A range operator needs an unarmed fixed-wing target drone for training air-defence crews. It takes off from a paved runway, flies a programmed route for a morning's exercise with tracking equipment on board, and lands on its wheels to fly again. Crews work close by, so an aircraft that loses its command link must stop its propulsion and come down slowly wherever it is, even if its main electrical supply has failed.

Two people bring it to the runway in a van, put it together and service it outdoors. It is made ready again, and its equipment changed, between flights. The range already owns chargers for 7.4 V batteries, and its equipment box has a fixed size and screw pattern.

| Need | Target or limit |
|---|---|
| Yearly volume | 60 aircraft |
| Equipment | 7 kg; 130 mm across, 100 mm along, 200 mm high; four M4 on 120 × 92 mm |
| Flight time | 4 h at 100 km/h with the equipment |
| Take-off mass | at most 55 kg |
| Flight loads | +3.5 g and −1.5 g |
| Wheel landing | sinking at 1.2 m/s |
| Emergency descent | at most 6.5 m/s |
| Command link lost | propulsion off within 1 s |
| Span, assembled | at most 4.5 m (hangar door) |
| Longest item in the van | 3.1 m |
| On-board supply | 7.4 V |
| Surroundings | 0 to 40 °C, full sun, showers |
| Cost of the airframe, without power plant, electronics and recovery gear | at most €6,000, tooling spread over the first 60 |

The designer's answer:

Positions are in mm: x to the left, y aft from the spinner's tip, z up from the thrust line.

**1. Four hours rule out batteries for propulsion.** I set 48 kg for take-off, inside the 55 kg limit. At a lift-to-drag ratio of 10 and 28 m/s, drag takes 48 × 9.81 / 10 × 28 = 1.3 kW, or about 2 kW at the shaft. Four hours need 8 kWh: some 40 kg of batteries at 200 Wh/kg. Petrol can do it with an 8.5 litre tank, about 6.3 kg, if the engine burns at most 6 / 8 = 0.75 kg/kWh; a thirstier one needs a larger tank. A bought 170 cm³ flat twin gives 14 N m at 6,500 rpm, 9.5 kW, which leaves plenty for take-off. It turns an 838 mm beech propeller directly.

**2. Design loads.** I take +4 g and −2 g in flight, 3 g on landing and 10 g when a parachute opens: 48 × 9.81 × 10 = 4.7 kN.

**3. A wing that passes over the tank.** Span is 4.0 m and area 1.7 m². At a lift coefficient of 1.25 it stalls at √(2 × 471 / (1.225 × 1.7 × 1.25)) = 19 m/s. The tank must sit near the centre of gravity so that trim holds as it empties. A low wing would run its joiner under the tank and block its way out through the belly. A shoulder wing puts the joiner at z 170, well over the tank's top at z 73.

The propeller is in front. A pusher would put it in the way of the parachute's lines.

**4. One tube joins the wings.** The 38 × 2 mm tube reaches 400 mm into each wing. With 7 kg of wings carrying themselves, each side lifts 41 × 9.81 × 4 / 2 = 804 N, about 0.95 m from the keel. That is 764 N m over 1,935 mm³, or 395 MPa. 6061 would yield; 7075-T6, at about 500 MPa, holds. In the wing, two plywood webs and two spruce caps box in the tube's sleeve. Two bolts with cross bars, turned by hand under the top hatch, hold the wings on.

**5. Thin shells, wooden bones.** Glass laminate would be lighter, but every half would need hours of hand work. Sheet formed over one tool suits 60 aircraft and the cost limit. Fuselage halves are 2 mm ABS, wing and tail skins 1 mm ABS, and the cowl 1.5 mm polycarbonate, which stands more heat. The fuselage splits along its centre plane, with 1.5° of draft, so each half brings its own fin side and wing root.

Two 4 mm plywood keels run from the firewall to the bay frame and carry the wing sleeve, floor and bridle bar. The floor hangs on twelve hooked tenons. At 10 g, about 15 kg of equipment, packs and fuel pull 1.5 kN, or about 125 N per hook on average and 190 N beside the equipment, without relying on glue in tension. A sample hook is to be pulled.

**6. Fittings without moulds.** Hatches and their frames, ducts and seam straps are sintered PA12. A €10,000 mould would add €167 to each of the first 60 aircraft for a single fitting. Control surfaces are cedar wedges, ripped and drilled.

**7. Landing gear.** The main gear is one 7075 plate, 8 mm thick and 112 mm wide at the clamps. Separate sprung legs would need pivots and dampers. With 3 g on the main wheels, each takes 706 N, 380 mm outside its saddle: 268 N m over 1,195 mm³ gives 225 MPa.

The nose wheel carries about 186 N standing. Its leg slides 45 mm out and 12 mm in, on a spring and hydraulic damper. The leg turns in two bushed blocks on the firewall, joined by a brace so that the wheel's load becomes a push and a pull.

**8. One servo for eight jobs.** Each gives 2.5 N m continuously and 5.5 N m at peak. Surface moments are 0.4 × pressure × length × chord², at 38 m/s (885 Pa), the slowest speed that can reach 4 g.

| Axis | Needs |
|---|---|
| Aileron, 756 × 70 mm | 1.3 N m |
| Rudder, 359 × 80 mm | 0.8 N m |
| Elevator, 552 × 55 mm | 0.6 N m |
| Nose wheel, standing (0.8 × 186 N × 15 mm) | 2.2 N m |
| Throttle | about 1 N m, to be measured |
| Parachute latch (39 N × 0.3 × 27 mm) | 0.3 N m |

Arms of 30 mm and M3 rods with ball ends drive the surfaces. The hinges are bonded pins.

**9. A parachute that leaves through the belly.** A 16 m² canopy with a drag coefficient of 1.5 sinks at √(2 × 471 / (1.225 × 16 × 1.5)) = 5.7 m/s. Its hatch hinges at the rear, so the air throws it clear of the pack. Four cords meet over the centre of gravity. The riser and each eye bolt break at 12 kN, against 4.7 kN for the whole aircraft. That rests on the drogue and reefing: fully open at 28 m/s, the canopy would pull 0.5 × 1.225 × 28² × 24 = 11.5 kN. The opening load must be measured before release. The latch has its own battery, which also feeds the supervisor, so both should work with the main supply dead; to be tested.

**10. Supply, leads and fuel lines.** Two 7.4 V, 5 Ah packs feed the controls, and a separate 7 Ah pack the ignition: at 1 A it lasts 5.6 h with a fifth in reserve. A supervisor on the power board cuts the ignition, then opens the latch, on the word of the autopilot or the backup receiver, or when the autopilot's heartbeat stops for half a second. The autopilot gives its word once the command link has been silent for half a second, which leaves as long again for the cut. The leads to the tail, and the leads and hoses through the firewall, run in grommets. Each wing has one M12 plug, and the pitot hose has a coupling. The tank bay's front frame is closed between the keels, to keep petrol spilt there from the packs. The fuel hoses and the filler's joint still pass through the packs' bay: they need a drained shroud, which isn't in the model yet.

**Making**
- Skins and cowl: vacuum-formed, trimmed, painted.
- Frames, ribs, webs, floor: laser-cut plywood with tabs and half laps; the 9 mm firewall is routed and pocketed.
- Longerons and stringers: sawn spruce; spar caps are laser-cut along the grain.
- Axles, standoffs, bushes: turned. Fork, blocks, steering arm: milled.
- Main bow: laser-cut, legs rolled. Fuel tank: rotationally moulded HDPE.
- Bought: engine, propeller, servos, wheels, parachute, electronics (except the power board), fasteners.

**Assembly and service**
1. Drop the keels' hooks through the floor and slide them 10 mm aft; add the tank frame and the firewall with the nose leg, then the other frames, sleeve and longerons.
2. Fit the parachute box, engine box, engine and ignition while everything is open.
3. Close the fuselage halves round the frame.
4. Clamp on the main gear. Fit the avionics tray from above, and the equipment plate and tank from below.
5. Fit tailplane, wings, cowl, exhaust stubs, propeller and spinner.
6. Pack the parachute; set balance and control travels.

Tank, packs and avionics each come out through their own hatch.

**Check against the brief**

| Target | Verdict |
|---|---|
| 60 a year | no process needs a larger run; hours per aircraft still to be worked out |
| Equipment | met for fit: floor opening 136 × 106 mm, four M4 posts on 120 × 92 mm, box top at z 93 under the spine at z 205; strength of the mounting to be tested |
| 4 h at 100 km/h | to be tested; the 6 kg of fuel that the mass leaves allows 1.5 kg/h, and 10 Ah, with a fifth in reserve, allows the controls 2 A on average |
| Mass | 35 + 7 + 6 = 48 kg estimated, limit 55 kg; to be weighed |
| +3.5 / −1.5 g | to be tested; designed for +4 / −2 g |
| Landing at 1.2 m/s | to be tested; designed for 1.4 m/s |
| Descent 6.5 m/s | 5.7 m/s calculated, 5.9 m/s at 40 °C; to be tested, as is the height needed to open. Lower down it isn't met, so the range must say how low it flies |
| Engine off in 1 s | to be tested; 0.5 s is set for a silent autopilot, and 0.5 s for a silent link |
| Span | met: 4.0 m of 4.5 m |
| Longest item | met: fuselage, 2.75 m of 3.1 m |
| 7.4 V | met: all packs |
| Surroundings | to be tested: bonds of ABS to wood in full sun, rain on the electrics |
| €6,000 | not costed; parts, hours and tooling must be added up; formed sheet, laser-cut plywood, sawn surfaces and mould-free fittings serve it |

Trade-offs, and what stays open:
- I estimate 31 kg empty, but sheet skins may bring it to 35 kg. That leaves 6 kg for fuel, slightly less than a full tank.
- It balances only with the 7 kg of equipment or a trim weight in its place. With neither it could go out of control over the crews, so the load holds down a switch on the bay plate, and the autopilot refuses take-off while this is open. The switch notices a missing load, not a light one. That hazard stays open until a load cell replaces it.
- The propeller clears the ground by 42 mm, and by 22 mm with the nose leg on its stop. There are no brakes, so a running engine could pull the aircraft into the people who start it. At 9.5 kW the propeller can pull at most ∛(2 × 1.225 × 0.552 × 9,500²) = 496 N, more than the aircraft's 471 N of weight, so chocks would not hold it. The ground kit therefore needs a hold-back for 2 kN, not modelled yet, tied to the van's towing eye before every start. Its two webbing legs pass round the main bow, one on each side of the belly, and their ends meet behind the tail in a snap shackle that opens under load. A cord pulled from behind the wings opens it, and the legs slip off the bow as the aircraft rolls. Full static thrust is still to be measured, and the release to be tried under it.
- The propeller's pitch suits take-off: 0.305 m × 108 rev/s is 33 m/s, so there is little speed above 120 km/h.
- ABS and polycarbonate do not resist petrol; they depend on paint inside and out, which must first pass a soak in petrol.
- A parachute landing bends the main bow, which unbolts, and may damage more.

design.py (build123d, millimetres) builds the pieces and their assembly, and ends with product, the parts list, where each made piece names the folder of its shop programs. Its other words: bodies: what moves as one, the first standing still; joins: how the copies of a body hold; joints: a tree, each at 0 in the pose drawn; stops: copies that meet at the end of a range; loops: pins that close a linkage; rolls: how it runs on the floor; springs: their two ends; cables: drawn only; order: each copy with the way it comes from, and how far; show: about six seconds of the product at work; along: threaded on before the wire is fixed; bends: pressed aside as the other moves; carries: the load of its use; yearly: how many are made in a year; spec: the ratings, loads, sizes and flows of such a product; drives: what moves each axis; tools: tool points with their payload; balances: it walks, flies, swims or balances. Part 1 of 5:

FILE: design.py
"""Fixed-wing target drone: petrol twin, shoulder wing, tricycle gear, recovery parachute.

Sizes are given in the aircraft's axes: x toward the left wing tip, y aft from the spinner's tip, z up from the thrust line.
"""

import cmath
import math
from bisect import bisect
from collections import namedtuple
from functools import cache
from itertools import accumulate

from build123d import *


# ---------------------------------------------------------------- sizes

# Rated at 48 kg for take-off: +4 g and -2 g in flight, 3 g on landing, 10 g on the bridle. It flies only with its 7 kg of equipment, or a trim weight
# in their place, on the bay plate: the centre of gravity then lies at 30% of the mean chord, with the tank full or empty.
# As the elevators unload the nose wheel, its strut lifts the aircraft level, and it rotates at about 24 m/s. It lands on its wheels, sinking 1.4 m/s at most;
# the parachute is for emergencies, and its 5.7 m/s cost the bow, which unbolts.
STANCE = 4  # it stands nose down on its loaded strut; the propeller clears the ground by 42, and by 22 with the strut on its stop
GLUE, BUTT = 0.1, 0.08  # bond line; what each skin gives to the bond line of a butt seam
SLOT_PLAY = 0.25  # of a plywood tab in its slot
SEAM = 0.4  # round a hatch or cover
PILOT = 2.2  # hole for a 2.9 tapping screw

HULL = [  # y, half width, belly, spine, widest line, fullness above and below it
    (192, 44, -44, 44, 0, 2.0, 2.0),
    (196, 84, -60, 80, 0, 2.3, 2.0),
    (212, 134, -80, 116, 0, 2.8, 2.1),
    (246, 184, -101, 149, 0, 3.1, 2.2),
    (310, 212, -126, 173, 0, 3.3, 2.4),
    (410, 218, -141, 185, 0, 3.3, 2.6),
    (600, 212, -165, 191, 0, 3.2, 2.9),
    (800, 212, -188, 205, 0, 3.2, 3.0),
    (1000, 207, -205, 226, 20, 3.5, 3.0),
    (1200, 194, -201, 218, 40, 3.7, 3.1),
    (1400, 174, -175, 188, 40, 3.3, 3.0),
    (1700, 126, -140, 128, 10, 2.6, 2.6),
    (2000, 82, -134, 84, -10, 2.3, 2.3),
    (2250, 50, -143, 62, -20, 2.3, 2.3),
    (2450, 24, -156, 55, -25, 2.4, 2.4),
    (2560, 9, -162, 55, -25, 2.4, 2.4),
    (2700, 7, -166, 55, -25, 2.4, 2.4),
]
COWL_SPAN, BODY_SPAN, MID_SPAN = (193, 890, 40), (680, 2680, 70), (700, 1830, 30)  # first y, last y, sections
SHELL, COWL_WALL, COWL_GAP, NUT_PLATE = 2, 1.5, 0.1, (28, 12)
DRAFT = 1.5  # of both halves, from the centre seam
COWL_NOSE, COWL_EDGE = 193.5, [(778, -200), (742, -40), (745, 118), (792, 152), (865, 197), (865, 240)]  # y of its front edge; y, z of its rear edge
COWL_SCREWS = [(849, 70, None), (817, 128, None), (777, None, 160), (730, None, 112), (728, None, 84), (726, None, -54), (732, None, -98), (752, None, -146)]  # y, x or z
INLET = (145, 3, 80, 60, 9)  # x, z, width, height, corner
EXHAUST_HOLE, EXHAUST_NOTCH = (94, 380, 112, 42), (98, 400, 26)  # x, y, length, width; x, y, diameter
COWL_OUTLET = (578, 130, 25)  # under the cowl, round the strut: from y, width, corner
RECESS = [(711, -42), (742, -38), (897, -19), (885, 47), (742, 68), (711, 69)]  # y, z of the cooling outlet in each side
RECESS_FLOOR = ((711, 184), (897, 206))  # y, x
FILLER, SWITCH = (852, 15), (926, 14)  # y, z; the ignition's button on the left, the main switch on the right
NEEDLE_HOLE = 12  # in the right cowl, for a screwdriver to the carburettor
BLANKS = [(880, 156), (1362, 116), (1436, 114)]  # y, x of the plugged jig holes
FRONT_LUG, WING_LUG = (775, 87), (150, 0.78)  # y, z; x, place on the aerofoil
EYE, EYE_RISE, EYE_SHANKS = (28, 7), 15, (14, 45)  # the eye bolts' ring and wire; its middle; their M8 shanks, front and rear
TOP_HATCH = (1270, 320, 190, 20)  # to the avionics and the wing bolts: middle y, length, width, corner
HATCH_SCREWS = [(y, 86) for y in (1128, 1270, 1412)]
BELLY_HATCH, BELLY_SCREWS = (855, 146, 210, 20), [(y, 62) for y in (791, 919)]  # to the packs, the equipment and the steering servo
TANK_HATCH, TANK_SCREWS = (1098, 280, 288, 20), [(967, 85), (1098, 137), (1229, 85)]  # the tank comes out through it
DRAINS, DRAIN = {BELLY_HATCH: 906, TANK_HATCH: 980}, 8  # y of each bay's lowest point; diameter
SPINE_STRAPS, BELLY_STRAPS = [(713, 938), (946, 1097), (1456, 1798), (1806, 2058), (2066, 2298), (2306, 2425)], [(1806, 2058), (2066, 2298), (2306, 2455)]  # from y, to y
COWL_STRAP, SEAM_STRAP, FIN_STRAP = (215, 575), (24, 1.1), 18  # from y, to y; width and thickness of the straps inside the centre seams; their depth in the fin
HEAT_SHIELD = (16, 228, 450, 70, 0.8)  # from x, from y, to y, from z, thickness
GEAR_NOTCH = (1257, 1411, -122)  # from y, to y, up to z: the bow springs up into it on landing
CHUTE_HATCH = (1517, 1780, 1794, 134)  # from y, hinge y, end of the sill, width
CANISTER, RISER_Y = (1534, 124, -100, 60, 3), 1735  # front y, inside width, z of its foot and of its roof, wall
HATCH_SWEEP, PACK_PLAY = 28, 0.2  # kept free ahead of the hinge, where the curved hatch swings; round the packed parachute
HATCH_RIBS, HATCH_BUFFER = (17, 3, 170), (2034, 10, 3)  # x, width, length; y, diameter, height

# Fin and rudder
FIN_EDGE = [(1800, 110), (1900, 96), (2000, 87), (2090, 88), (2170, 103), (2240, 127), (2315, 168), (2380, 222), (2430, 272), (2462, 315), (2500, 368), (2700, 600)]
FIN_HALF, FIN_NOSE, FIN_TAPER = 17, 60, 130
FIN_TOP, CAP_TOP, CAP_NOSE = 318, 366, 2464
RAKE, RUDDER_HINGE = 29, (2580, 240)
RUDDER_Z, RUDDER_MITRES = (52, 366), (RAKE, 38)
STERN = [(2572, 49), (2546, -52), (2500, -124), (2462, -172)]
GNSS_Y, PATCH = 2572, (2532, 342, 32)  # the antennas on the fin cap: y; y, z, side
RISER, RISER_CLIPS, CLIP_RISE = 4, [(2476, 90), (2476, -86)], 6  # aramid cord that breaks at 12 kN; y, z of its clips
RING = (2228, 62, 56, 5)  # y, z, diameter, wire

# Wings, tailplane and their control surfaces
Panel = namedtuple("Panel", "x lead trail z thick camber flap")  # root and tip x, leading and trailing y, chord plane, aerofoil, surface chord
WING = Panel((220, 2000), (897, 974), (1383, 1328), 162, 0.13, 0.02, 70)
TAIL = Panel((42, 596), (2336, 2391), (2582, 2582), 16, 0.12, 0, 55)
SKIN, TRIM = 1.0, 0.3
ROOT_FILLETS, ROOT_TAIL = (9.5, 12), 3.4  # outside and inside; the root's trailing edge is so much thicker on each side
ROOT_FLARE = [(100, 14), (125, 9.5), (150, 5.8), (185, 2.3), (225, 0)]  # x, swell of the wing root on the fuselage
WING_RIBS = [(220, 6), (420, 3), (620, 4), (820, 3), (1030, 3), (1236, 4), (1490, 3), (1740, 3), (1996, 4)]  # x, thickness
TAIL_RIBS = [(42, 4), (236, 4), (420, 3), (592, 4)]
SPAR_Y, WEB, TAIL_SPAR_Y, REAR_SPAR = 1078, 3, 2434, 8
SLEEVE, SLEEVE_WALL, RIB_TAB = 40, 0.8, 12
SPAR_BACK, SPAR_BOX = SPAR_Y + WEB / 2, SLEEVE + 2 * (WEB + GLUE)  # out to the third rib the spar is a box round the joiner's sleeve: its rear face and its width
CAP_WIDTHS, CAP = (20, 10), 7  # the spar caps beside the aileron and at the tip; their thickness
STRINGERS, STRINGER = {1: (0.16, 0.5, 0.66), -1: (0.5, 0.66)}, (3, 10)  # shares of the chord under the upper and the lower skin; section
JOINER = (SPAR_BACK - SPAR_BOX / 2, 8, 38, 2)  # y, z above the chord, diameter, wall
WING_PINS, WING_BOLT_Y, WING_PLUG_Y, HOSE_X, HOSE_Y = (950, 1290), 1150, 1232, 1130, 1112
WING_BOLT, TOMMY_BAR = (10, 136, 15), (4, 30, 6)  # diameter, length, M6 stud; diameter, length, from the bolt's end
ROOT_HOLES = {"fuselage": (6.4, 16.2, 10), "wing": (6.1, 22, 14)}  # for the pins, the plug and the hose coupling
TAIL_TUBE, TIE_TUBE = (2420, 16, 1), (2494, 10, 2.5)  # y, diameter, wall
AILERON_X, ELEVATOR_X, RUDDER_CHORD, RUDDER_HALF = 1242, 44, 80, 9
HINGE_GAP, HINGE_D, HINGE_SHANK, BEVEL = 1.2, 4, 18, 22
PITOT = (-1255, 919, 96)  # tip of the probe
PROBE, PROBE_NIPPLE, PYLON_BARREL, HOSE_WAY = 114, 7, (96, 170), (6, 13)  # length; length; from, to; bore and radius of the hose's way up the pylon
PITOT_BACKING = (36, 996, 1059, -11)  # width, from y, to y, its top above the chord plane

# Plywood structure
FIREWALL_Y, FIREWALL = 702, 9
FIREWALL_POCKETS, FIREWALL_WEB = [(0, 152, 196, 58), (147, 14, 52, 236), (-147, 14, 52, 236), (0, -153, 150, 22)], 4  # x, z, width, height; what they leave
FRAMES = {"tank": (940, 3), "gear": (1252, 4), "bay": (1450, 4), "canister": (1800, 4), "boom": (2060, 4), "tail": (2300, 4)}  # y, thickness
FRAME_WINDOWS = {"bay": (10, 160, 230), "canister": (-20, 110, 140), "boom": (-40, 62, 114), "tail": (-55, 18, 110)}  # z, width, height
FRAME_GROMMETS = {"bay": 150, "canister": 76, "boom": 45, "tail": 28}  # z of the leads to the tail
TANK_GROMMETS = {"leads": (82, 130), "fill": (82, 102), "feed and vent": (-82, 106)}  # x, z, all above the tank
FRAME_GROMMET, FIREWALL_GROMMET = (18, 13), (12, 6)  # hole, bore
LONGERONS, LONGERON = [((100, 115), (15, 5)), ((125, -80), (24, -70))], 8  # x, z at the bay frame and at the tail frame
KEEL_X, KEEL, KEEL_TOP, FLOOR_Z, FLOOR, GEAR_PLATE = 106, 4, 150, -115, 4, 9
LOAD_PLATE = 6  # the bay plate and the tank plate
KEEL_HOOKS = (814, 886, 953, 1069, 1133, 1239)  # the floor hangs on hooked tenons: y of their throats
HOOK_NECK, HOOK_TOE, HOOK_PLAY = 16, 10, 0.5  # the toe is square; filled epoxy takes up the play
HOOK_DROP = FLOOR + HOOK_PLAY + HOOK_TOE
KEEL_TABS, KEEL_REAR_TABS, FLOOR_TABS, PLATE_TABS, BOX_TABS, TAB, SHORT_TAB = (-70, 100), (-35, 60), (-94, 94), (-70, 70), (-90, 40), 30, 20
BULKHEAD_Y, BOX_X, BOX_SIDE, BOX_Z, BOX_TOP = 470, 64, 6, (-62, 75), 4
TRAY_Y, TRAY_Z, TRAY_WIDTH, TRAY, RAIL = (1132, 1408), 85, 152, 4, (18, 10)  # the tray lifts straight out through the top hatch
RAIL_Y, TRAY_SCREW_X = (TRAY_Y[0] + 10, TRAY_Y[1] - 10), 62
TRAY_SCREWS = [(side * TRAY_SCREW_X, y) for side in (1, -1) for y in RAIL_Y]
BAY_PLATE, BAY_OPENING, BAY_SCREWS, EQUIPMENT_HOLES = (174, 110), (136, 106), (156, 72), (120, 92)  # x by y, about the middle of the belly hatch
EQUIPMENT_POST = 12  # the equipment stands so high over the plate, clear of the packs' straps
TANK_PLATE, TANK_OPENING, TANK_PLATE_SCREWS = (248, 200), (212, 248), (234, 180)  # x by y, about the middle of the tank
TANK_STOPS = [(-1, -70), (-1, 25), (1, -25)]  # bars ahead of (-1) and behind the tank, and their z
LUG_BLOCK, LUG_TENON = (38, 165), (24, 14, 157)  # length, z of its underside; length, height, z of the tenon that it sends through the keel
LUG_BAR = 14
FILTER, FILTER_SCREW, FILTER_FOOT, FILTER_RISE = (655, -88), 11, 3.5, 12  # y, z on the engine box's right side; the rest from its foot
ROD_HOLE = (27, -92, 18)  # x, z, diameter
FIREWALL_HOLES = {"ignition": (40, 104), "throttle": (88, -20), "feed": (-BOX_X - BOX_SIDE - FILTER_RISE, FILTER[1]), "vent": (-45, -96)}  # x, z

# Engine and propeller
HUB_Y, PROP_D, PROP_PITCH, PROP_HUB, PROP_ANGLE = 188, 838, 305, (56, 32), 12
PROP_BLADE = [(18, 42, 27), (50, 42, 23), (80, 45, 18), (130, 54, 14), (190, 58, 11), (260, 53, 8.5), (330, 42, 6), (385, 28, 4), (PROP_D / 2, 13, 2.5)]  # radius, chord, thickness
PROP_BOLTS, PROP_PILOT = 30, 10
SPINNER_D, SPINNER_WALL, BACKPLATE, PROP_WASHER = 143, 2.2, 4, (44, 5)
SPINNER_RIM = (1.5, 7)  # the backplate's rim holds the cone's skirt in against the spin: wall, height
SPINNER = [(71.2, SPINNER_RIM[1] + 0.3), (66.5, 35), (56, 75), (40, 118), (23.5, 152), (11.5, 172), (4.5, 180)]  # radius, distance from the hub's face
SPINNER_POST, SPINNER_DRAW = (38, 166), 0.4  # from, to; the gap over it, so that the screw draws the cone onto the backplate
ENGINE_LENGTH, ENGINE_BOLTS, CYLINDER_Y, STANDOFF_D = 188, 96, 303, 14
ISOLATOR = (25, 12, 12)  # one on each side of the bulkhead: diameter, height, pilot
MUFFLER_Z, GASKET, PORT, LOCK_WASHER = 50, 1, 18, 1.8
STUB = (92, 382, 211, 25, 22, 78)  # x, y, top z, diameter, bore, length
STUB_FLANGE, STUB_SCREWS, STUB_PILOT = (58, 34, 4), 43, 3  # length, width, thickness; pitch; the tube's end under the flange
THROTTLE = (320, -70)  # y, z of the butterfly's shaft
BAFFLE, BAFFLE_SCREWS = (84, 112, 62, 1), (82, 116)  # width, length, height, sheet; x
TANK, TANK_Y, TANK_R, TANK_WALL, BUNG_Y = (206, 244, 192), TANK_HATCH[0], 30, 3, 1080  # 8.5 litres near the centre of gravity
TANK_STRAPS, NIPPLE = (TANK_Y - 68, TANK_Y + 68), 4.5  # for hose of 4 mm bore

# Landing gear
MAIN_AXLE, MAIN_WHEEL, NOSE_WHEEL = (470, 1313, -456), (170, 30, 132), (125, 40, 70)  # x, y, z; diameter, width, rim
HUB_WIDTH, WHEEL_BEARING, COLLAR = 30, (10, 26, 8), (14, 8)  # bearing 6000
BOW_Y, BOW_Z, BOW, BOW_FLAT, BOW_R, BOW_WIDTH, BOW_TOE = 1278, -144, 8, 170, 254, (112, 70), 28
SADDLE_X, SADDLE, CLAMP_BOLTS = 80, (20, 150, 20), 132
PAD, PAD_SQUEEZE = 4, 0.8  # with the clamp bar tight on the saddle
NOSE_Y, STEER, STEER_LIMIT, STROKE = 630, 30, 35, (-45, 12)
STRUT, STRUT_TOP, STEER_TUBE, BUSH_D, BLOCK = (25, 2), 5, (32, -144, 2), 36, (60, 16)
FORK, FOOT, SPIGOT, STEER_HUB = (58, 46, 24, 71, 10), (32, 22), 20, (44, 14)  # fork: outside, inside, depth, axle to crown, crown; a plain fork
TOW_PIN = (8, 36, 26, 9)  # for the tow bar: diameter, length, ahead of the strut, above the fork
SPRING = (20.5, 2.5, 19, 52)  # outside, wire, coils, squeezed by: 186 N, the nose wheel's share at take-off
STRUT_DAMPER, STRUT_BUFFER = (15, 6), (13, 20, 4)  # body and rod; diameter, height, squeezed by at the stop. With the spring they take 25 J within 3 g
DAMPER_SEAT = 7  # depth of the threads for its ends
BRACE, BRACE_Y, BRACE_SCREWS = (10, 40), 50, 26  # section; its middle, behind the strut; pitch
BUSH_BEAD, BUSH_PLAY = (0.35, 2), 0.15  # the bead that snaps over its block: height, length

# Servos and linkages: the standard 40 x 20 case, holes at 48 x 10, 25-tooth spline, M3 ball links
SERVO_HOLES = [(x, y) for x in (-34, 14) for y in (-5, 5)]
SERVO_SEAT, SERVO_MIDDLE, SERVO_LUG = (41, 21), -10, 2.5
SCREWED_SERVOS, BOLTED_SERVOS = [1, 2, 3, 4, 5, 8], {6: FLOOR, 7: BOX_SIDE}  # into nylon; through plywood of that thickness
ARM, ARM_TOP, ARM_PLATE, BALL_RISE, EYE_LENGTH, ROD_INSET = 30, 17.5, 3.5, 5, 22, 12
HORN_EYE, HORN_SCREWS = (-7, 21), [(13, -5.8), (13, 5.8)]
RODS = {"aileron": 90, "elevator": 130, "rudder": 40, "steering": 100, "throttle": 180}
SERVO_TRAY, TRAY_HOLES, TRAY_SEAT = (76, 86), (67, 76), 10.3
AILERON_SEAT = (-12.8, 7.5)  # of its servo, off the aileron's middle plane, and its tilt along the skin
ELEVATOR_SERVO, SERVO_MOUNT = (30, -45), (30, 64)  # x of its seat, z; the opening for it
LATCH_Y, LATCH_DEPTH = 1502, 13.7  # its servo's seat lies so far inside the belly

# Electrics
BOARD, BOARD_Y, BOARD_HOLES, BOARD_RISE = (116, 96, 1.6), 1292, (106, 86), 6
SERVO_SOCKETS = [(46, -6), (-46, 6), (46, 18), (-46, 30), (46, 30), (-46, 18), (46, 6), (-46, -8)]  # on the board, in the servos' order
PACK_SOCKETS, AUTOPILOT_SOCKET, IGNITION_SOCKETS = [(26, 41), (-26, 41)], (0, -15), [(39, -41), (24, -41)]
RECOVERY_SOCKET, RECEIVER_SOCKET, RECOVERY_PACK = (-42, -41), (-13, -41), (-30, 1360, 55, 30, 14)  # the pack lies under the tray
AUTOPILOT, RADIO, RECEIVER, AIRSPEED = (-8, 1184, 56, 90, 20), (54, 1192, 40, 70, 14), (-61, 1212, 26, 50, 10), (-61, 1168, 20, 24, 10)  # x, y, width, length, height
BATTERY_SWITCH, IGNITION, DAMPER = (0, 1372, 70, 36, 18), (0, 600, 70, 55, 28), 5  # on the tray; on the engine box
PACK, PACK_Y, PACK_STRAPS = (138, 25, 47), (830, 855), (-35, 35)  # the packs hang on edge under the bay plate
IGNITION_PACK = (0, 885, 135, 20, 38)  # four 18650 cells: it outlasts a full tank
BAY_SWITCH = (0, 842, 20, 8, 10)  # on the bay plate, between the packs' straps: x, y, width, length, height
STRAP = (25, 1.5)


# ---------------------------------------------------------------- the outer shape

def sin(angle):
    return math.sin(math.radians(angle))


def cos(angle):
    return math.cos(math.radians(angle))


def tan(angle):
    return math.tan(math.radians(angle))


def ease(t):
    t = min(max(t, 0), 1)
    return t * t * (3 - 2 * t)


def between(table, y):
    """The row of a table at y, on curves that pass through its rows and never overshoot them."""
    k = min(max(bisect([row[0] for row in table], y) - 1, 0), len(table) - 2)
    rate = lambda i: [(b - a) / (table[i + 1][0] - table[i][0]) for a, b in zip(table[i], table[i + 1])]
    slope = lambda i: rate(min(i, len(table) - 2)) if i in (0, len(table) - 1) else [2 * p * q / (p + q) if p * q > 0 else 0 for p, q in zip(rate(i - 1), rate(i))]
    h = table[k + 1][0] - table[k][0]
    t = (y - table[k][0]) / h
    return [(1 + 2 * t) * (1 - t) ** 2 * a + t * (1 - t) ** 2 * h * p + t * t * (3 - 2 * t) * b + t * t * (t - 1) * h * q for a, b, p, q in zip(table[k], table[k + 1], slope(k), slope(k + 1))][1:]


def hinge_y(z):
    return RUDDER_HINGE[0] + (z - RUDDER_HINGE[1]) * tan(RAKE)


@cache
def section_at(y, steps=400):
    """The left half of the fuselage at y, from belly to spine, as points x + z i. Toward the tail the body flows into the fin."""
    half, belly, spine, mid, above, below = between(HULL, y)
    edge = lambda at: between(FIN_EDGE, max(at, FIN_EDGE[0][0]))[0]
    fin, hollow = ease((y - FIN_EDGE[0][0]) / 250), ease((y - FIN_EDGE[0][0]) / 600)
    top = spine + fin * (edge(y) - spine)
    lean = 1 / math.hypot(1, edge(y + 1) - edge(y))
    shoulder = spine + 80 * math.tanh((top - spine) / 80)
    nose = lambda depth: math.sqrt(1 - (1 - min(max(depth / FIN_NOSE, 0), 1)) ** 2)
    points = []
    for k in range(steps + 1):
        z = belly + (top - belly) * ease((1 - math.cos(k * math.pi / steps)) / 2)
        blade = fin * nose((top - z) * lean) * nose((z - belly) / 2) * (FIN_HALF - 10 * ease((y - hinge_y(z) + FIN_TAPER) / (FIN_TAPER + 55)))
        if z > mid:
            swell = max(1 - ((z - mid) / (shoulder - mid)) ** above, 0) ** (1 / above + 2.2 * hollow)
        else:
            swell = max(1 - ((mid - z) / (mid - belly)) ** below, 0) ** (1 / below)
        x = blade + (half - blade) * swell if 0 < k < steps else 0
        points.append(complex(x, z - tan(DRAFT) * x * (2 * z - top - belly) / (top - belly)))
    return points


@cache
def outline(y, count=28):
    """A few points of that section, closer together where it curves."""
    fine = section_at(y)
    steps = [b - a for a, b in zip(fine, fine[1:])]
    last = len(steps) - 1
    turns = [abs(cmath.phase(steps[min(k + 1, last)] / steps[max(k - 1, 0)])) / 2 for k in range(last + 1)]
    run = [0, *accumulate(abs(step) * (0.003 + turn / abs(step)) ** 0.4 for step, turn in zip(steps, turns))]
    spots = [(bisect(run, s := run[-1] * k / count) - 1, s) for k in range(1, count)]
    picked = [(0, 0), *((k, (s - run[k]) / (run[k + 1] - run[k])) for k, s in spots), (last, 1)]
    return [Vector((p := fine[k] + steps[k] * t).real, y, p.imag) for k, t in picked]


@cache
def normals(y):
    row = outline(y)
    wide = [Vector(-row[1].X, y, row[1].Z), *row, Vector(-row[-2].X, y, row[-2].Z)]
    return [(b - a).cross(after - before).normalized() for a, b, before, after in zip(outline(y - 1), outline(y + 1), wide, wide[2:])]


def skin_row(y, out):
    """The section moved outward, square to the skin."""
    return [p + n * out for p, n in zip(outline(y), normals(y))]


def flat_row(y, out, thickness=0):
    """The same in the plane of the section, for a plate of that thickness with square edges."""
    return [p + Vector(n.X, 0, n.Z) * ((out - abs(n.Y) * thickness / 2) / max(n.X**2 + n.Z**2, 0.1)) for p, n in zip(outline(y), normals(y))]


def hull_point(y, x=None, z=None, below=False):
    """The point of the left side at that z, or of the top (or the belly) at that x."""
    fine = section_at(y) if below else section_at(y)[::-1]
    miss = (lambda p: p.real - x) if z is None else (lambda p: z - p.imag)
    a, b = next((a, b) for a, b in zip(fine, fine[1:]) if miss(b) > 0)
    p = a + (b - a) * miss(a) / (miss(a) - miss(b))
    return Vector(p.real, y, p.imag)


def on_hull(y, x=None, z=None, out=0.0, below=False):
    """A place on the left skin: z points out of it, x aft."""
    aft = hull_point(y + 2, x, z, below) - hull_point(y - 2, x, z, below)
    a, b = (hull_point(y, x, z + d) if x is None else hull_point(y, x + (d if below else -d), None, below) for d in (-2, 2))
    normal = aft.cross(b - a).normalized()
    return Plane(hull_point(y, x, z, below) + normal * out, aft, normal).location


def stations(first, last, count):
    """Where the sections of a loft lie: at even steps along the outline, or it would bulge."""
    ys = [first + (last - first) * (k / 600) ** 2 for k in range(601)]
    size = [(y, between(HULL, y)[0] * 1.5, between(FIN_EDGE, max(y, 2000))[0] * 1.2) for y in ys]
    run = [0, *accumulate(math.dist(a, b) for a, b in zip(size, size[1:]))]
    spots = [(min(bisect(run, s := run[-1] * k / count) - 1, 599), s) for k in range(count + 1)]
    return [round(ys[k] + (ys[k + 1] - ys[k]) * (s - run[k]) / (run[k + 1] - run[k]), 2) for k, s in spots]


def arch(points, side=1):
    ways = [Vector(way * side, 0, tan(DRAFT)).normalized() * (b - a).length for way, (a, b) in ((1, points[:2]), (-1, points[-2:]))]
    return Edge.make_spline([Vector(p.X * side, p.Y, p.Z) for p in points], ways, parameters=list(range(len(points))), scale=False)


def hull_rows(span, out):
    ys = stations(*span)
    return [flat_row(y, out) if y in (ys[0], ys[-1]) else skin_row(y, out) for y in ys]


@cache
def hull(span, out):
    """The whole body inside a surface that lies so far outside the fuselage's."""
    return Solid.make_loft([Wire([arch(row), arch(row, -1)]) for row in hull_rows(span, out)])


@cache
def half_shell(span, outer, inner):
    """The left wall between two such surfaces."""
    return Solid.make_loft([Wire([arch(a), Edge.make_line(a[-1], b[-1]), arch(b), Edge.make_line(b[0], a[0])]) for a, b in zip(hull_rows(span, outer), hull_rows(span, inner))])


def chord_at(panel, x):
    """Leading and trailing y."""
    t = (x - panel.x[0]) / (panel.x[1] - panel.x[0])
    return [a + (b - a) * t for a, b in (panel.lead, panel.trail)]


def foil(panel, x, t, out=0.0):
    """A point of the four-digit NACA aerofoil at x, above the chord plane: t runs from -1 (trailing edge, below) by 0 (nose) to 1."""
    lead, trail = chord_at(panel, x)

    def point(t):
        u, side = t * t, math.copysign(1, t)
        half = 5 * panel.thick * (0.2969 * abs(t) - 0.126 * u - 0.3516 * u**2 + 0.2843 * u**3 - 0.1036 * u**4)
        return Vector(x, lead + (trail - lead) * u, (trail - lead) * (4 * panel.camber * u * (1 - u) + side * half) + side * SKIN * u)

    return point(t) + Vector(1, 0, 0).cross(point(t + 0.0001) - point(t - 0.0001)).normalized() * out


def foil_row(panel, x, out, first=-20, last=20):
    return [foil(panel, x, k / 20, out) for k in range(first, last + 1)]


def depth_at(panel, x, y, out=-SKIN - GLUE):
    """The lowest and highest z inside the skins."""
    lead, trail = chord_at(panel, x)
    t = math.sqrt((y - lead) / (trail - lead))
    return foil(panel, x, -t).Z - out, foil(panel, x, t).Z + out


def mean_z(panel, x, y):
    return sum(depth_at(panel, x, y)) / 2


def curve(points):
    return Edge.make_spline(points, parameters=list(range(len(points))))


@cache
def panel_skin(panel, side):
    """The upper (1) or lower (-1) skin of a left panel."""
    wires = []
    for x in (panel.x[0] + GLUE, panel.x[1] - GLUE):
        outer, inner = ([foil(panel, x, side * k / 20, out) for k in range(21)] for out in (0, -SKIN))
        wires.append(Wire([curve(outer), Edge.make_line(outer[-1], inner[-1]), curve(inner), Edge.make_line(inner[0], outer[0])]))
    return Solid.make_loft(wires, ruled=True)


@cache
def panel_body(panel, out):
    rows = [foil_row(panel, x, out, -19, 19) for x in panel.x]
    return Solid.make_loft([Wire([curve(row), Edge.make_line(row[-1], row[0])]) for row in rows], ruled=True)


def root_point(x, t, out):
    """The wing root swells into the fuselage, and ends in a round trailing edge."""
    flare = between(ROOT_FLARE, x)[0] * (1 - 0.6 * t * t)
    return foil(WING, WING.x[0], t, flare + out) + Vector(x - WING.x[0], 0, WING.z + ROOT_TAIL * t**15)


@cache
def wing_root(out):
    wires = []
    for x, _ in ROOT_FLARE:
        row = [root_point(x, k / 24 * 0.99, out) for k in range(-24, 25)]
        tip = (row[0] + row[-1]) / 2 + Vector(0, (row[0] - row[-1]).length * 0.42, 0)
        wires.append(Wire([curve(row), Edge.make_three_point_arc(row[-1], tip, row[0])]))
    return Solid.make_loft(wires)


# ---------------------------------------------------------------- places

def mirrored(place):
    """The place on the right side, for a piece that is symmetric about its own XZ plane."""
    plane, flip = Plane(place), lambda v: Vector(-v.X, v.Y, v.Z)
    return Plane(flip(plane.origin), flip(plane.x_dir), flip(plane.z_dir)).location


def both(*places):
    """The places on the left, then on the right."""
    return [*places, *map(mirrored, places)]


def facing(origin, z_dir, x_dir):
    return Plane(origin, x_dir, z_dir).location


def across(y):
    """For a plate across the fuselage, its rear face at y: x across, y up."""
    return Plane.XZ.offset(-y).location


def lengthwise(x, thickness, z=0):
    """For a plate along the fuselage from x outward, left and right: x aft, y up."""
    return [Pos(at, 0, z) * Plane.YZ.location for at in (x, -x - thickness)]


def along(start, end, x_dir):
    """For a bar that runs from start to end along its z."""
    z_dir = (Vector(end) - Vector(start)).normalized()
    return facing(start, z_dir, Vector(x_dir) - z_dir * z_dir.dot(Vector(x_dir)))


FORE, AFT, UP, DOWN, LEFT, RIGHT = (0, -1, 0), (0, 1, 0), (0, 0, 1), (0, 0, -1), (1, 0, 0), (-1, 0, 0)
FLIP = Rot(180, 0, 0)
THRUST_HEIGHT = MAIN_WHEEL[0] / 2 - MAIN_AXLE[1] * sin(STANCE) - MAIN_AXLE[2] * cos(STANCE)
ON_GROUND = Pos(0, 0, THRUST_HEIGHT) * Rot(STANCE, 0, 0)

# A control surface: its hinge line is z, x points to its trailing edge; side is the y on which its horn stands
Surface = namedtuple("Surface", "place length chord half hinges horn side mitres")


def hinge_point(panel, x):
    y = chord_at(panel, x)[1] - panel.flap
    return Vector(x, y, panel.z + mean_z(panel, x, y + 2 * HINGE_GAP))


def hinge_line(panel, x):
    root, tip = (hinge_point(panel, end) for end in panel.x)
    start = root + (tip - root) * ((x - root.X) / (tip.X - root.X))
    return along(start, tip, (0, panel.flap, panel.z - start.Z))


def hinge_half(panel, ahead=0.0, out=0.0):
    low, high = depth_at(panel, panel.x[1], hinge_point(panel, panel.x[1]).Y - ahead, out)
    return round((high - low) / 2, 1)


RUDDER_FOOT, RUDDER_HEAD = (Vector(0, hinge_y(z), z) for z in RUDDER_Z)
AILERON = Surface(hinge_line(WING, AILERON_X), 756, WING.flap, hinge_half(WING), (60, 330, 696), 378, -1, (0, 0))
ELEVATOR = Surface(hinge_line(TAIL, ELEVATOR_X), TAIL.x[1] - ELEVATOR_X, TAIL.flap, hinge_half(TAIL), (50, 280, 510), 15.5, -1, (0, 0))
RUDDER = Surface(along(RUDDER_FOOT, RUDDER_HEAD, AFT), round((RUDDER_HEAD - RUDDER_FOOT).length), RUDDER_CHORD, RUDDER_HALF, (30, 160, 280), 53, 1, RUDDER_MITRES)
SURFACE_PLACES = [*both(AILERON.place), *both(ELEVATOR.place), RUDDER.place]


def surface_section(surface):
    """Half of the wedge: the land on its nose, the end of the bevel, the trailing edge."""
    shoulder = HINGE_GAP + (surface.half - 3) * tan(BEVEL)
    return [(HINGE_GAP, 2.4), (round(shoulder, 1), round(surface.half - 0.4, 1)), (surface.chord, 1)]


def horn_seat(surface):
    """On the surface's face, in its own axes."""
    (x0, y0), (x1, y1) = surface_section(surface)[1:]
    return facing((x0 + 1, surface.side * (y0 + (y1 - y0) / (x1 - x0)), surface.horn), (y0 - y1, surface.side * (x1 - x0), 0), (x1 - x0, surface.side * (y1 - y0), 0))


def horn_eye(surface):
    return (horn_seat(surface) * Pos(HORN_EYE[0], 0, HORN_EYE[1])).position


def link_length(kind):
    return RODS[kind] + 2 * ROD_INSET


def ahead_of(eye, kind, rise):
    """The coordinate, ahead of the horn's eye, of an arm's ball that stands so much higher."""
    return eye - math.sqrt(link_length(kind) ** 2 - rise**2)


def flat_servo(surface, kind, offset=0, tilt=0):
    """A servo that lies flat ahead of its surface, its shaft along the hinge."""
    eye, ball = horn_eye(surface), Vector(0, surface.side * ARM).rotate(Axis.Z, tilt)
    return surface.place * Pos(ahead_of(eye.X, kind, offset + ball.Y - eye.Y) - ball.X, offset, surface.horn + 2 - ARM_TOP) * Rot(0, 0, tilt)


# A linkage: the servo's seat, the angle of its arm, the seat of the far ball, the kind of rod
Linkage = namedtuple("Linkage", "servo angle far kind")


def mirrored_linkage(link):
    return Linkage(mirrored(link.servo), -link.angle, mirrored(link.far), link.kind)


ENGINE = facing((0, HUB_Y, 0), FORE, LEFT)
PROP = ENGINE * Rot(0, 0, -PROP_ANGLE)
NOSE_AXLE_Z = (NOSE_WHEEL[0] / 2 - THRUST_HEIGHT - NOSE_Y * sin(STANCE)) / cos(STANCE)
NOSE = Pos(0, NOSE_Y, 0) * Rot(0, 0, STEER)
STEER_ARM_Z = FLOOR_Z + ARM_TOP - STEER_HUB[1]
STEER_PIN_Z = STEER_ARM_Z + STEER_HUB[1] / 2
BLOCK_Z = (STEER_ARM_Z - 0.3 - BUSH_BEAD[1] - BLOCK[1], -BLOCK[1])
FOOT_Z = NOSE_AXLE_Z + FORK[3] + FORK[4]
STRUT_Z = FOOT_Z + FOOT[1]
STRUT_LENGTH = round(STRUT_TOP - STRUT_Z)
SPRING_Z, SPRING_SEAT_Z = STRUT_Z + SPIGOT, STEER_PIN_Z - 13
SPRING_FITTED = SPRING_SEAT_Z - SPRING_Z
BRACE_Z = BLOCK_Z[0] + BLOCK[1]
BRACE_LENGTH, BRACE_HOLES = round(BLOCK_Z[1] - BRACE_Z, 1), [(0, end * BRACE_SCREWS / 2) for end in (-1, 1)]

AILERON_SERVO, RUDDER_SERVO = flat_servo(AILERON, "aileron", *AILERON_SEAT), flat_servo(RUDDER, "rudder")
ELEVATOR_EYE = (ELEVATOR.place * Pos(horn_eye(ELEVATOR))).position
ELEVATOR_SERVO_Y = ahead_of(ELEVATOR_EYE.Y, "elevator", ELEVATOR_SERVO[1] + ARM - ELEVATOR_EYE.Z)
THROTTLE_SEAT = facing((BOX_X - ARM_TOP, THROTTLE[0], THROTTLE[1] - ARM), RIGHT, AFT)
THROTTLE_SERVO = (THROTTLE[0] - ahead_of(0, "throttle", 30), THROTTLE[1] + 30)  # y, z
STEER_SERVO_Y = NOSE_Y + link_length("steering")
AILERON_LINK = Linkage(AILERON_SERVO, -90, AILERON.place * Pos(horn_eye(AILERON)) * Pos(0, 0, 2), "aileron")
ELEVATOR_LINK = Linkage(facing((ELEVATOR_SERVO[0], ELEVATOR_SERVO_Y, ELEVATOR_SERVO[1]), LEFT, UP), 0, ELEVATOR.place * Pos(horn_eye(ELEVATOR)) * FLIP * Pos(0, 0, 2), "elevator")
LINKS = [
    AILERON_LINK,
    mirrored_linkage(AILERON_LINK),
    ELEVATOR_LINK,
    mirrored_linkage(ELEVATOR_LINK),
    Linkage(RUDDER_SERVO, 90, RUDDER.place * Pos(horn_eye(RUDDER)) * Pos(0, 0, 2), "rudder"),
    Linkage(facing((0, STEER_SERVO_Y, FLOOR_Z), UP, FORE), 90 + STEER, NOSE * Pos(ARM, 0, FLOOR_Z + ARM_TOP), "steering"),
    Linkage(facing((BOX_X, *THROTTLE_SERVO), RIGHT, FORE), -90, THROTTLE_SEAT, "throttle"),
]
BELLY_SLOPE = (between(HULL, LATCH_Y + 25)[1] - between(HULL, LATCH_Y - 25)[1]) / 50
LATCH_SERVO = facing((0, LATCH_Y, between(HULL, LATCH_Y)[1]), (0, BELLY_SLOPE, -1), (0, 1, BELLY_SLOPE)) * Pos(0, 0, -LATCH_DEPTH)
SERVOS = [*(link.servo for link in LINKS), LATCH_SERVO]
ARMS = [*(link.servo * Rot(0, 0, link.angle) for link in LINKS), LATCH_SERVO]
BALLS = [seat for link, arm in zip(LINKS, ARMS) for seat in (arm * Pos(ARM, 0, ARM_TOP), link.far)]
BALL_CENTRES = [(seat * Pos(0, 0, BALL_RISE)).position for seat in BALLS]
EYES = [facing(BALL_CENTRES[k], Plane(seat).z_dir, BALL_CENTRES[k ^ 1] - BALL_CENTRES[k]) for k, seat in enumerate(BALLS)]
HORNS = [*both(AILERON.place * horn_seat(AILERON)), *both(ELEVATOR.place * horn_seat(ELEVATOR)), RUDDER.place * horn_seat(RUDDER)]
HINGES = [place * Pos(0, 0, z) for place, surface in zip(SURFACE_PLACES, (AILERON, AILERON, ELEVATOR, ELEVATOR, RUDDER)) for z in surface.hinges]
TRAY_MIDDLE = (SERVO_MIDDLE, -1.5)  # x, z in the servo's axes


def rods(kind):
    return [EYES[2 * k] * Pos(ROD_INSET, 0, 0) * Rot(0, -90, 0) for k, link in enumerate(LINKS) if link.kind == kind]


def tray_screws(side):
    """In the servo's axes; side is the y of the skin that the tray lies in."""
    return [facing((TRAY_MIDDLE[0] + a * TRAY_HOLES[0] / 2, side * (TRAY_SEAT + 2), TRAY_MIDDLE[1] + b * TRAY_HOLES[1] / 2), (0, side, 0), LEFT) for a in (-1, 1) for b in (-1, 1)]


CAP_X = (sum(WING_RIBS[0]) + 2 * GLUE, WING_RIBS[-1][0] - 2 * GLUE)
BOX_END, CAP_KNEE = WING_RIBS[2][0], WING_RIBS[5][0]
CAP_PLAN = [(CAP_X[0], SPAR_BOX), (BOX_END, SPAR_BOX), (CAP_KNEE, CAP_WIDTHS[0]), (CAP_X[1], CAP_WIDTHS[1])]  # x, width
STRINGER_X = {1: (CAP_X[0], CAP_X[1]), -1: (CAP_X[0], CAP_KNEE + 10)}  # the lower ones end short of the aileron's servo


def cap_width(x):
    (x0, a), (x1, b) = next(ends for ends in zip(CAP_PLAN, CAP_PLAN[1:]) if x <= ends[1][0])
    return a + (b - a) * (x - x0) / (x1 - x0)


def cap_ends(side):
    """The rear edge of the upper (1) or lower (-1) spar cap at the root and tip ribs. Filled epoxy beds it on the curved skin."""
    reach = lambda x: min(side * depth_at(WING, x, y)[side > 0] for y in (SPAR_BACK - cap_width(x), SPAR_BACK))
    root, tip = map(reach, CAP_X)
    sunk = max(root + (tip - root) * (x - CAP_X[0]) / (CAP_X[1] - CAP_X[0]) - reach(x) for x, _ in CAP_PLAN)
    return [Vector(x, SPAR_BACK, side * (reach(x) - sunk - CAP / 2)) for x in CAP_X]


def cap_place(side, wing):
    """In the left (1) or, turned over, the right (-1) wing."""
    root, tip = (Vector(wing * p.X, p.Y, p.Z + WING.z) for p in cap_ends(side))
    return facing(root, (tip - root).cross(Vector(AFT)), tip - root) * Pos(0, 0, -CAP / 2)


def chord_y(x, share):
    lead, trail = chord_at(WING, x)
    return lead + (trail - lead) * share


def stringer_point(side, share, x):
    """The middle of a stringer under the upper (1) or over the lower (-1) skin."""
    y = chord_y(x, share)
    reach = min(side * depth_at(WING, x, y + end * STRINGER[0] / 2)[side > 0] for end in (-1, 1))
    return Vector(x, y, side * (reach - STRINGER[1] / 2))


def stringer_places(side):
    return both(*[Pos(0, 0, WING.z) * along(*(stringer_point(side, share, x) for x in STRINGER_X[side]), AFT) for share in STRINGERS[side]])


def cap_z(side, x):
    a, b = cap_ends(side)
    return a.Z + (b.Z - a.Z) * (x - a.X) / (b.X - a.X)


def longeron_ends(k):
    (x0, z0), (x1, z1) = LONGERONS[k]
    return Vector(x0, FRAMES["bay"][0] - 4, z0), Vector(x1, sum(FRAMES["tail"]) + 4, z1)


def on_root_rib(y, x=WING.x[0]):
    """On the wing's joint face, z pointing outward."""
    return facing((x, y, WING.z + round(mean_z(WING, WING.x[0], y))), LEFT, AFT)


def wing_lug():
    x, t = WING_LUG
    aft, outward = root_point(x, t + 0.01, 0) - root_point(x, t - 0.01, 0), root_point(x + 2, t, 0) - root_point(x - 2, t, 0)
    return facing(root_point(x, t, GLUE), outward.cross(aft), aft)


def recess_floor(y, z):
    (y0, x0), (y1, x1) = RECESS_FLOOR
    return facing((x0 + (x1 - x0) * (y - y0) / (y1 - y0), y, z), (y1 - y0, x0 - x1, 0), (x1 - x0, y1 - y0, 0))


COWL_SCREW_PLACES = [on_hull(*at) for at in COWL_SCREWS]
BLANK_PLACES = [on_hull(*at) for at in BLANKS]
HATCH_SCREW_PLACES = both(*(on_hull(*at) for at in HATCH_SCREWS))
BELLY_SCREW_PLACES, TANK_SCREW_PLACES = (both(*(on_hull(*at, below=True) for at in screws)) for screws in (BELLY_SCREWS, TANK_SCREWS))
NEEDLE_PLACE = on_hull(THROTTLE[0], z=THROTTLE[1] + 4)
BAY_Y, BAY_Z = BELLY_HATCH[0], FLOOR_Z - FLOOR - LOAD_PLATE
BAY_SCREW_SPOTS = [(a * BAY_SCREWS[0] / 2, BAY_Y + b * BAY_SCREWS[1] / 2) for a in (1, -1) for b in (-1, 1)]
EQUIPMENT_SPOTS = [(a * EQUIPMENT_HOLES[0] / 2, BAY_Y + b * EQUIPMENT_HOLES[1] / 2) for a in (1, -1) for b in (-1, 1)]
TANK_PLATE_SPOTS = [(a * TANK_PLATE_SCREWS[0] / 2, TANK_Y + b * TANK_PLATE_SCREWS[1] / 2) for a in (1, -1) for b in (-1, 0, 1)]
TANK_STOP_SPOTS = [(TANK_Y + end * (TANK[1] + RAIL[0] + 2) / 2, z) for end, z in TANK_STOPS]  # y, z
TANK_FOOT = FLOOR_Z - FLOOR
LUG_BAR_HALF = round(hull_point(FRONT_LUG[0], z=FRONT_LUG[1]).X) + 2
FRONT_LUG_PLACE, WING_LUG_PLACE = facing((LUG_BAR_HALF, *FRONT_LUG), LEFT, (0, cos(25), sin(25))), wing_lug()
SWITCH_PLACE, FILLER_PLACE = on_hull(SWITCH[0], z=SWITCH[1]), recess_floor(*FILLER)
CLIP_PLACES = [on_hull(y, z=z) for y, z in RISER_CLIPS]
RING_PLACE = on_hull(RING[0], z=RING[1], out=RING[3] + 3)
CHUTE_HINGE = facing((0, CHUTE_HATCH[1], round(between(HULL, CHUTE_HATCH[1])[1] - 5)), LEFT, AFT)
BUFFER_PLACE = facing((0, HATCH_BUFFER[0], between(HULL, HATCH_BUFFER[0])[1]), (0, between(HULL, HATCH_BUFFER[0] + 1)[1] - between(HULL, HATCH_BUFFER[0])[1], -1), LEFT)
BUFFER_REACH = (BUFFER_PLACE * Pos(0, -HATCH_BUFFER[1] / 2, HATCH_BUFFER[2])).position - CHUTE_HINGE.position
HATCH_OPEN = round(180 + math.degrees((BUFFER_REACH.Z + between(HULL, CHUTE_HATCH[1] - BUFFER_REACH.Y)[1] - CHUTE_HINGE.position.Z) / BUFFER_REACH.Y), 1)
ENGINE_MOUNTS = [facing((a * ENGINE_BOLTS / 2, HUB_Y + ENGINE_LENGTH, b * ENGINE_BOLTS / 2), AFT, LEFT) for a in (1, -1) for b in (1, -1)]
STANDOFF_LENGTH = BULKHEAD_Y - HUB_Y - ENGINE_LENGTH - ISOLATOR[1]
BLOCK_BOLTS = [(x, z + BLOCK[1] / 2) for z in BLOCK_Z for x in (-20, 20)]  # x, z
BOW_MIDDLE_Y = BOW_Y + BOW_WIDTH[0] / 2
BOW_LEG = BOW_FLAT + BOW_R  # x of a leg's inner face
GEAR_BOLTS = [(side * SADDLE_X, BOW_MIDDLE_Y + end * CLAMP_BOLTS / 2) for side in (1, -1) for end in (-1, 1)]
COVER_POSTS = [(0, GEAR_NOTCH[0] + 9), (0, GEAR_NOTCH[1] - 9)]
WHEELS = [*both(facing(MAIN_AXLE, LEFT, AFT)), NOSE * facing((0, 0, NOSE_AXLE_Z), LEFT, AFT)]
AXLE_SHOULDER = MAIN_AXLE[0] - HUB_WIDTH / 2 - BOW_LEG - BOW
BOARD_POSTS = [(a * BOARD_HOLES[0] / 2, b * BOARD_HOLES[1] / 2) for a in (-1, 0, 1) for b in (-1, 1)]
BOARD_PLACE = Pos(0, BOARD_Y, TRAY_Z + TRAY + BOARD_RISE)
BUNG = Pos(0, BUNG_Y, TANK_FOOT + TANK[2])
PITOT_HOSE_Y = PITOT[1] + PROBE + PROBE_NIPPLE + HOSE_WAY[1]


# ---------------------------------------------------------------- skins

ABOVE, BELOW = (Align.CENTER, Align.CENTER, Align.MIN), (Align.CENTER, Align.CENTER, Align.MAX)


def opposite(piece, about=Plane.YZ):
    """The piece for the right side."""
    with BuildPart() as part:
        add(piece)
        mirror(about=about, mode=Mode.REPLACE)
    return part.part


def prism(sketch, plane, start, end):
    with BuildPart() as part:
        with BuildSketch(plane.offset(start)):
            add(sketch)
        extrude(amount=end - start, dir=plane.z_dir)
    return part.part


def pad(x, y, width, height, corner, angle=0):
    with BuildSketch() as sketch:
        with Locations((x, y)):
            RectangleRounded(width, height, corner, rotation=angle)
    return sketch.sketch


def hatch_outline(hatch, grow=0):
    y, length, width, corner = hatch
    return pad(0, y, width + 2 * grow, length + 2 * grow, max(corner + grow, 6))


def hatch_prism(hatch, grow, start, end):
    """Through the spine or the belly, between two distances from the thrust line."""
    return prism(hatch_outline(hatch, grow), Plane.XY, *((start, end) if hatch == TOP_HATCH else (-end, -start)))


def chute_opening(grow=0):
    front, _, rear, width = CHUTE_HATCH
    return pad(0, (front + rear) / 2, width + 2 * grow, rear - front + 2 * grow, max(10 + grow, 3))


def latch_notch():
    """The latch servo comes out through it."""
    return pad(0, LATCH_Y + SERVO_MIDDLE, 24, 62, 5)


def recess_outline(grow=0):
    with BuildSketch() as sketch:
        Polygon(*RECESS, align=None)
        fillet(sketch.vertices().sort_by(Axis.X)[-2:], 20)
        fillet(sketch.vertices().sort_by(Axis.X)[:2], 4.5)
        if grow:
            offset(amount=grow)
    return sketch.sketch

def elevator_servo_opening(grow=0):
    return pad(ELEVATOR_SERVO_Y, ELEVATOR_SERVO[1] + SERVO_MIDDLE, SERVO_MOUNT[0] + 2 * grow, SERVO_MOUNT[1] + 2 * grow, 4.5 + grow)


def rudder_tray_opening():
    middle = (RUDDER_SERVO * Pos(TRAY_MIDDLE[0], 0, TRAY_MIDDLE[1])).position
    return pad(middle.Y, middle.Z, SERVO_TRAY[0] + 2 * SEAM, SERVO_TRAY[1] + 2 * SEAM, 5 + SEAM, -RAKE)


def rudder_arm_slot():
    middle = (RUDDER_SERVO * Pos(0, 0, ARM_TOP - ARM_PLATE / 2)).position
    return pad(middle.Y, middle.Z, 36, 9, 4.4, -RAKE)


def tail_edge():
    """y, z of the fuselage's rear edge, from the fin's top down."""
    post = lambda z: (hinge_y(z) - HINGE_GAP / cos(RAKE), z)
    return [post(FIN_TOP), post(STERN[0][1]), *STERN]


def fuselage_holes():
    """Place and diameter of the drilled holes that both halves have."""
    tubes = [(facing((25, y, TAIL.z), LEFT, AFT), d + 0.5) for y, d, _ in (TAIL_TUBE, TIE_TUBE)]
    return [*((at, 4.5) for at in COWL_SCREW_PLACES), *((at, 7) for at in BLANK_PLACES), (FRONT_LUG_PLACE, LUG_BAR + 0.5), (WING_LUG_PLACE, 8.5), (SWITCH_PLACE, 12.2), *tubes]


def root_creases(body):
    """The edges where the wing root meets the side of the body: outside and inside by turns."""
    on_side = lambda box: ROOT_FLARE[0][0] < box.min.X and box.max.X < WING.x[0] - 10
    return body.edges().filter_by(lambda edge: on_side(edge.bounding_box())).sort_by(lambda edge: -edge.length)


@cache
def fuselage_half():
    with BuildPart() as half:
        add(half_shell(BODY_SPAN, 0, -SHELL))
        add(wing_root(0) - hull(MID_SPAN, -SHELL / 2))
        add(wing_root(-SHELL), mode=Mode.SUBTRACT)
        creases = root_creases(half.part)
        fillet(creases[::2], ROOT_FILLETS[0])
        fillet(creases[1::2], ROOT_FILLETS[1])
        with BuildSketch(Plane.YZ.offset(BUTT)):
            Polygon((FIREWALL_Y, -250), (STERN[-1][0], -250), *tail_edge()[::-1], (FIREWALL_Y, FIN_TOP), align=None)
            fillet(vertices().sort_by_distance(tail_edge()[1])[0], 2.6)
            with Locations((GEAR_NOTCH[0], GEAR_NOTCH[2])):
                Rectangle(GEAR_NOTCH[1] - GEAR_NOTCH[0], 200, align=(Align.MIN, Align.MAX), mode=Mode.SUBTRACT)
            add([recess_outline(), elevator_servo_opening()], mode=Mode.SUBTRACT)
        extrude(amount=WING.x[0] - BUTT - GLUE, mode=Mode.INTERSECT)
        add([hatch_prism(TOP_HATCH, 0, 150, 250), hatch_prism(BELLY_HATCH, 0, 150, 250), hatch_prism(TANK_HATCH, 0, 140, 250)], mode=Mode.SUBTRACT)
        add([prism(opening, Plane.XY, -200, -90) for opening in (chute_opening(), latch_notch())], mode=Mode.SUBTRACT)
        add([at * Solid.make_cylinder(d / 2, 32, Plane.XY.offset(-20)) for at, d in fuselage_holes()], mode=Mode.SUBTRACT)
    return half.part


def make_left_fuselage():
    with BuildPart() as half:
        add(fuselage_half())
        add(prism(rudder_tray_opening(), Plane.YZ, 2, 40), mode=Mode.SUBTRACT)
    return half.part


def make_right_fuselage():
    with BuildPart() as half:
        add(fuselage_half())
        add(prism(rudder_arm_slot(), Plane.YZ, 2, 40), mode=Mode.SUBTRACT)
        mirror(about=Plane.YZ, mode=Mode.REPLACE)
    return half.part


def exhaust_opening():
    with BuildSketch() as sketch:
        with Locations(EXHAUST_HOLE[:2]):
            SlotOverall(*EXHAUST_HOLE[2:])
        with Locations(EXHAUST_NOTCH[:2]):
            Circle(EXHAUST_NOTCH[2] / 2)
    return sketch.sketch


def cowl_outlet():
    front, width, corner = COWL_OUTLET
    return pad(0, front + 115, width, 230, corner)


def cowl_side_view():
    with BuildSketch() as sketch:
        Polygon((COWL_NOSE, COWL_EDGE[0][1]), *COWL_EDGE, (COWL_NOSE, COWL_EDGE[-1][1]), align=None)
        fillet(sketch.vertices().filter_by(lambda corner: -100 < corner.Y < 180), 24)
    return sketch.sketch


@cache
def make_left_cowl():
    with BuildPart() as cowl:
        add(half_shell(COWL_SPAN, COWL_GAP + COWL_WALL, COWL_GAP))
        add(prism(cowl_side_view(), Plane.YZ, BUTT, 240), mode=Mode.INTERSECT)
        add([prism(pad(*INLET), Plane.XZ, -290, -180), prism(exhaust_opening(), Plane.XY, 120, 220), prism(cowl_outlet(), Plane.XY, -200, -140)], mode=Mode.SUBTRACT)
        with Locations(*COWL_SCREW_PLACES):
            Cylinder(2.25, 12, mode=Mode.SUBTRACT)
    return cowl.part


def make_right_cowl():
    with BuildPart() as cowl:
        add(make_left_cowl())
        with Locations(NEEDLE_PLACE):
            Cylinder(NEEDLE_HOLE / 2, 12, mode=Mode.SUBTRACT)
        mirror(about=Plane.YZ, mode=Mode.REPLACE)
    return cowl.part


@cache
def make_left_heat_shield():
    """A mat stuck inside the cowl, over and beside the muffler"""
    inner, front, rear, low, thickness = HEAT_SHIELD
    with BuildPart() as mat:
        add(half_shell(COWL_SPAN, 0, -thickness) & block(inner, 240, front, rear, low, 240))
        add(prism(exhaust_opening(), Plane.XY, 120, 220), mode=Mode.SUBTRACT)
    return mat.part


def make_right_heat_shield():
    return opposite(make_left_heat_shield())


def wing_plan():
    """What the router leaves of a wing skin: its trailing edge, and the cut-out for the aileron."""
    edge = lambda x, ahead: (x, chord_at(WING, x)[1] - ahead)
    root, step, tip, cutout = WING.x[0] - 15, sum(WING_RIBS[5]), WING.x[1] + 15, WING.flap + HINGE_GAP + 0.7
    with BuildSketch() as sketch:
        Polygon((root, 800), (tip, 800), edge(tip, cutout), edge(step, cutout), edge(step, TRIM), edge(root, TRIM), align=None)
        fillet(sketch.vertices().sort_by_distance(edge(step, cutout))[0], 3)
    return sketch.sketch


def aileron_tray_opening():
    middle = (AILERON_SERVO * Pos(TRAY_MIDDLE[0], -TRAY_SEAT - 2, TRAY_MIDDLE[1])).position
    sweep = Plane(AILERON_SERVO).z_dir
    return pad(middle.X, middle.Y, SERVO_TRAY[1] + 2 * SEAM, SERVO_TRAY[0] + 4 * SEAM, 5, math.degrees(math.atan2(sweep.Y, sweep.X)))


@cache
def wing_skin(side):
    with BuildPart() as skin:
        add(panel_skin(WING, side))
        with BuildSketch(Plane.XY.offset(side * BUTT)):
            add(wing_plan())
            if side < 0:
                add(aileron_tray_opening(), mode=Mode.SUBTRACT)
        extrude(amount=side * 60, mode=Mode.INTERSECT)
    return skin.part


def make_left_upper_wing_skin():
    return wing_skin(1)


def make_right_upper_wing_skin():
    return opposite(wing_skin(1))


def make_left_lower_wing_skin():
    return wing_skin(-1)


def make_right_lower_wing_skin():
    with BuildPart() as skin:
        add(wing_skin(-1))
        mirror(about=Plane.YZ, mode=Mode.REPLACE)
        with Locations((PITOT[0], PITOT_HOSE_Y, 0)):
            Cylinder(HOSE_WAY[0] / 2, 80, mode=Mode.SUBTRACT)
    return skin.part


@cache
def tail_skin(side):
    with BuildPart() as skin:
        add(panel_skin(TAIL, side))
        split(bisect_by=Plane.XZ.offset(HINGE_GAP + TAIL.flap - TAIL.trail[0]))
        split(bisect_by=Plane((0, 0, side * BUTT), z_dir=(0, 0, side)))
    return skin.part


def make_tail_skin_a():
    """Left upper and, turned over, right lower."""
    return tail_skin(1)


def make_tail_skin_b():
    """Left lower and, turned over, right upper."""
    return tail_skin(-1)


# ---------------------------------------------------------------- the fuselage's frames

def frame_outline(y, thickness):
    with BuildSketch() as sketch:
        with BuildLine():
            Spline(*[(p.X, p.Z) for p in flat_row(y + thickness / 2, -SHELL - 1.5 * GLUE, thickness)])
            mirror(about=Plane.YZ)
        make_face()
    return sketch.sketch


def slots(places, width, height):
    """Slots for tabs of that section."""
    with BuildSketch() as sketch:
        with Locations(*places):
            Rectangle(width + SLOT_PLAY, height + SLOT_PLAY)
    return sketch.sketch


def routed_slots(places, thickness, length, angle):
    """The same with round ends beyond the tab."""
    with BuildSketch() as sketch:
        with Locations(*places):
            SlotCenterToCenter(length, thickness + SLOT_PLAY, rotation=angle)
    return sketch.sketch


def servo_cutout(x, y, angle):
    with BuildSketch() as sketch:
        with Locations(Pos(x, y) * Rot(0, 0, angle)):
            with Locations((SERVO_MIDDLE, 0)):
                Rectangle(*SERVO_SEAT)
            with Locations(*SERVO_HOLES):
                Circle(1.6)
    return sketch.sketch


def longeron_holes(y, thickness):
    with BuildSketch() as sketch:
        for k in range(len(LONGERONS)):
            a, b = longeron_ends(k)
            slope = (b - a) / (b.Y - a.Y)
            at = a + slope * (y + thickness / 2 - a.Y)
            with Locations((at.X, at.Z), (-at.X, at.Z)):
                Rectangle(*(round(LONGERON + SLOT_PLAY + 0.1 + thickness * abs(lean), 1) for lean in (slope.X, slope.Z)))
    return sketch.sketch


def firewall_pockets():
    return [pad(*pocket, 10) for pocket in FIREWALL_POCKETS]


def make_firewall():
    with BuildPart() as wall:
        with BuildSketch():
            add(frame_outline(FIREWALL_Y, FIREWALL))
            add(routed_slots([(side * (KEEL_X + KEEL / 2), z) for side in (1, -1) for z in KEEL_TABS], KEEL, TAB, 90), mode=Mode.SUBTRACT)
            add(routed_slots([(side * (BOX_X + BOX_SIDE / 2), z) for side in (1, -1) for z in BOX_TABS], BOX_SIDE, SHORT_TAB, 90), mode=Mode.SUBTRACT)
            add(routed_slots([(x, FLOOR_Z - FLOOR / 2) for x in FLOOR_TABS], FLOOR, SHORT_TAB, 0), mode=Mode.SUBTRACT)
            with Locations((-191, 13), (191, 13)):
                RectangleRounded(16, 100, 6, mode=Mode.SUBTRACT)  # cooling air to the side outlets
            with Locations(*BLOCK_BOLTS):
                Circle(3.3, mode=Mode.SUBTRACT)
            with Locations(ROD_HOLE[:2]):
                Circle(ROD_HOLE[2] / 2, mode=Mode.SUBTRACT)
            with Locations(*FIREWALL_HOLES.values()):
                Circle(FIREWALL_GROMMET[0] / 2, mode=Mode.SUBTRACT)
        extrude(amount=FIREWALL)
        with BuildSketch(Plane.XY.offset(FIREWALL_WEB)):
            add(firewall_pockets())
        extrude(amount=FIREWALL, mode=Mode.SUBTRACT)
    return wall.part


def keel_frame(name, bottom, top):
    """A frame that the keels pass through."""
    with BuildSketch() as sketch:
        add(frame_outline(*FRAMES[name]))
        with Locations((0, bottom - GLUE)):
            Rectangle(2 * (KEEL_X + KEEL + GLUE), top - bottom + 2 * GLUE, align=(Align.CENTER, Align.MIN), mode=Mode.SUBTRACT)
        with Locations((-149, 15), (149, 15)):
            RectangleRounded(36, 190, 16, mode=Mode.SUBTRACT)
    return sketch.sketch
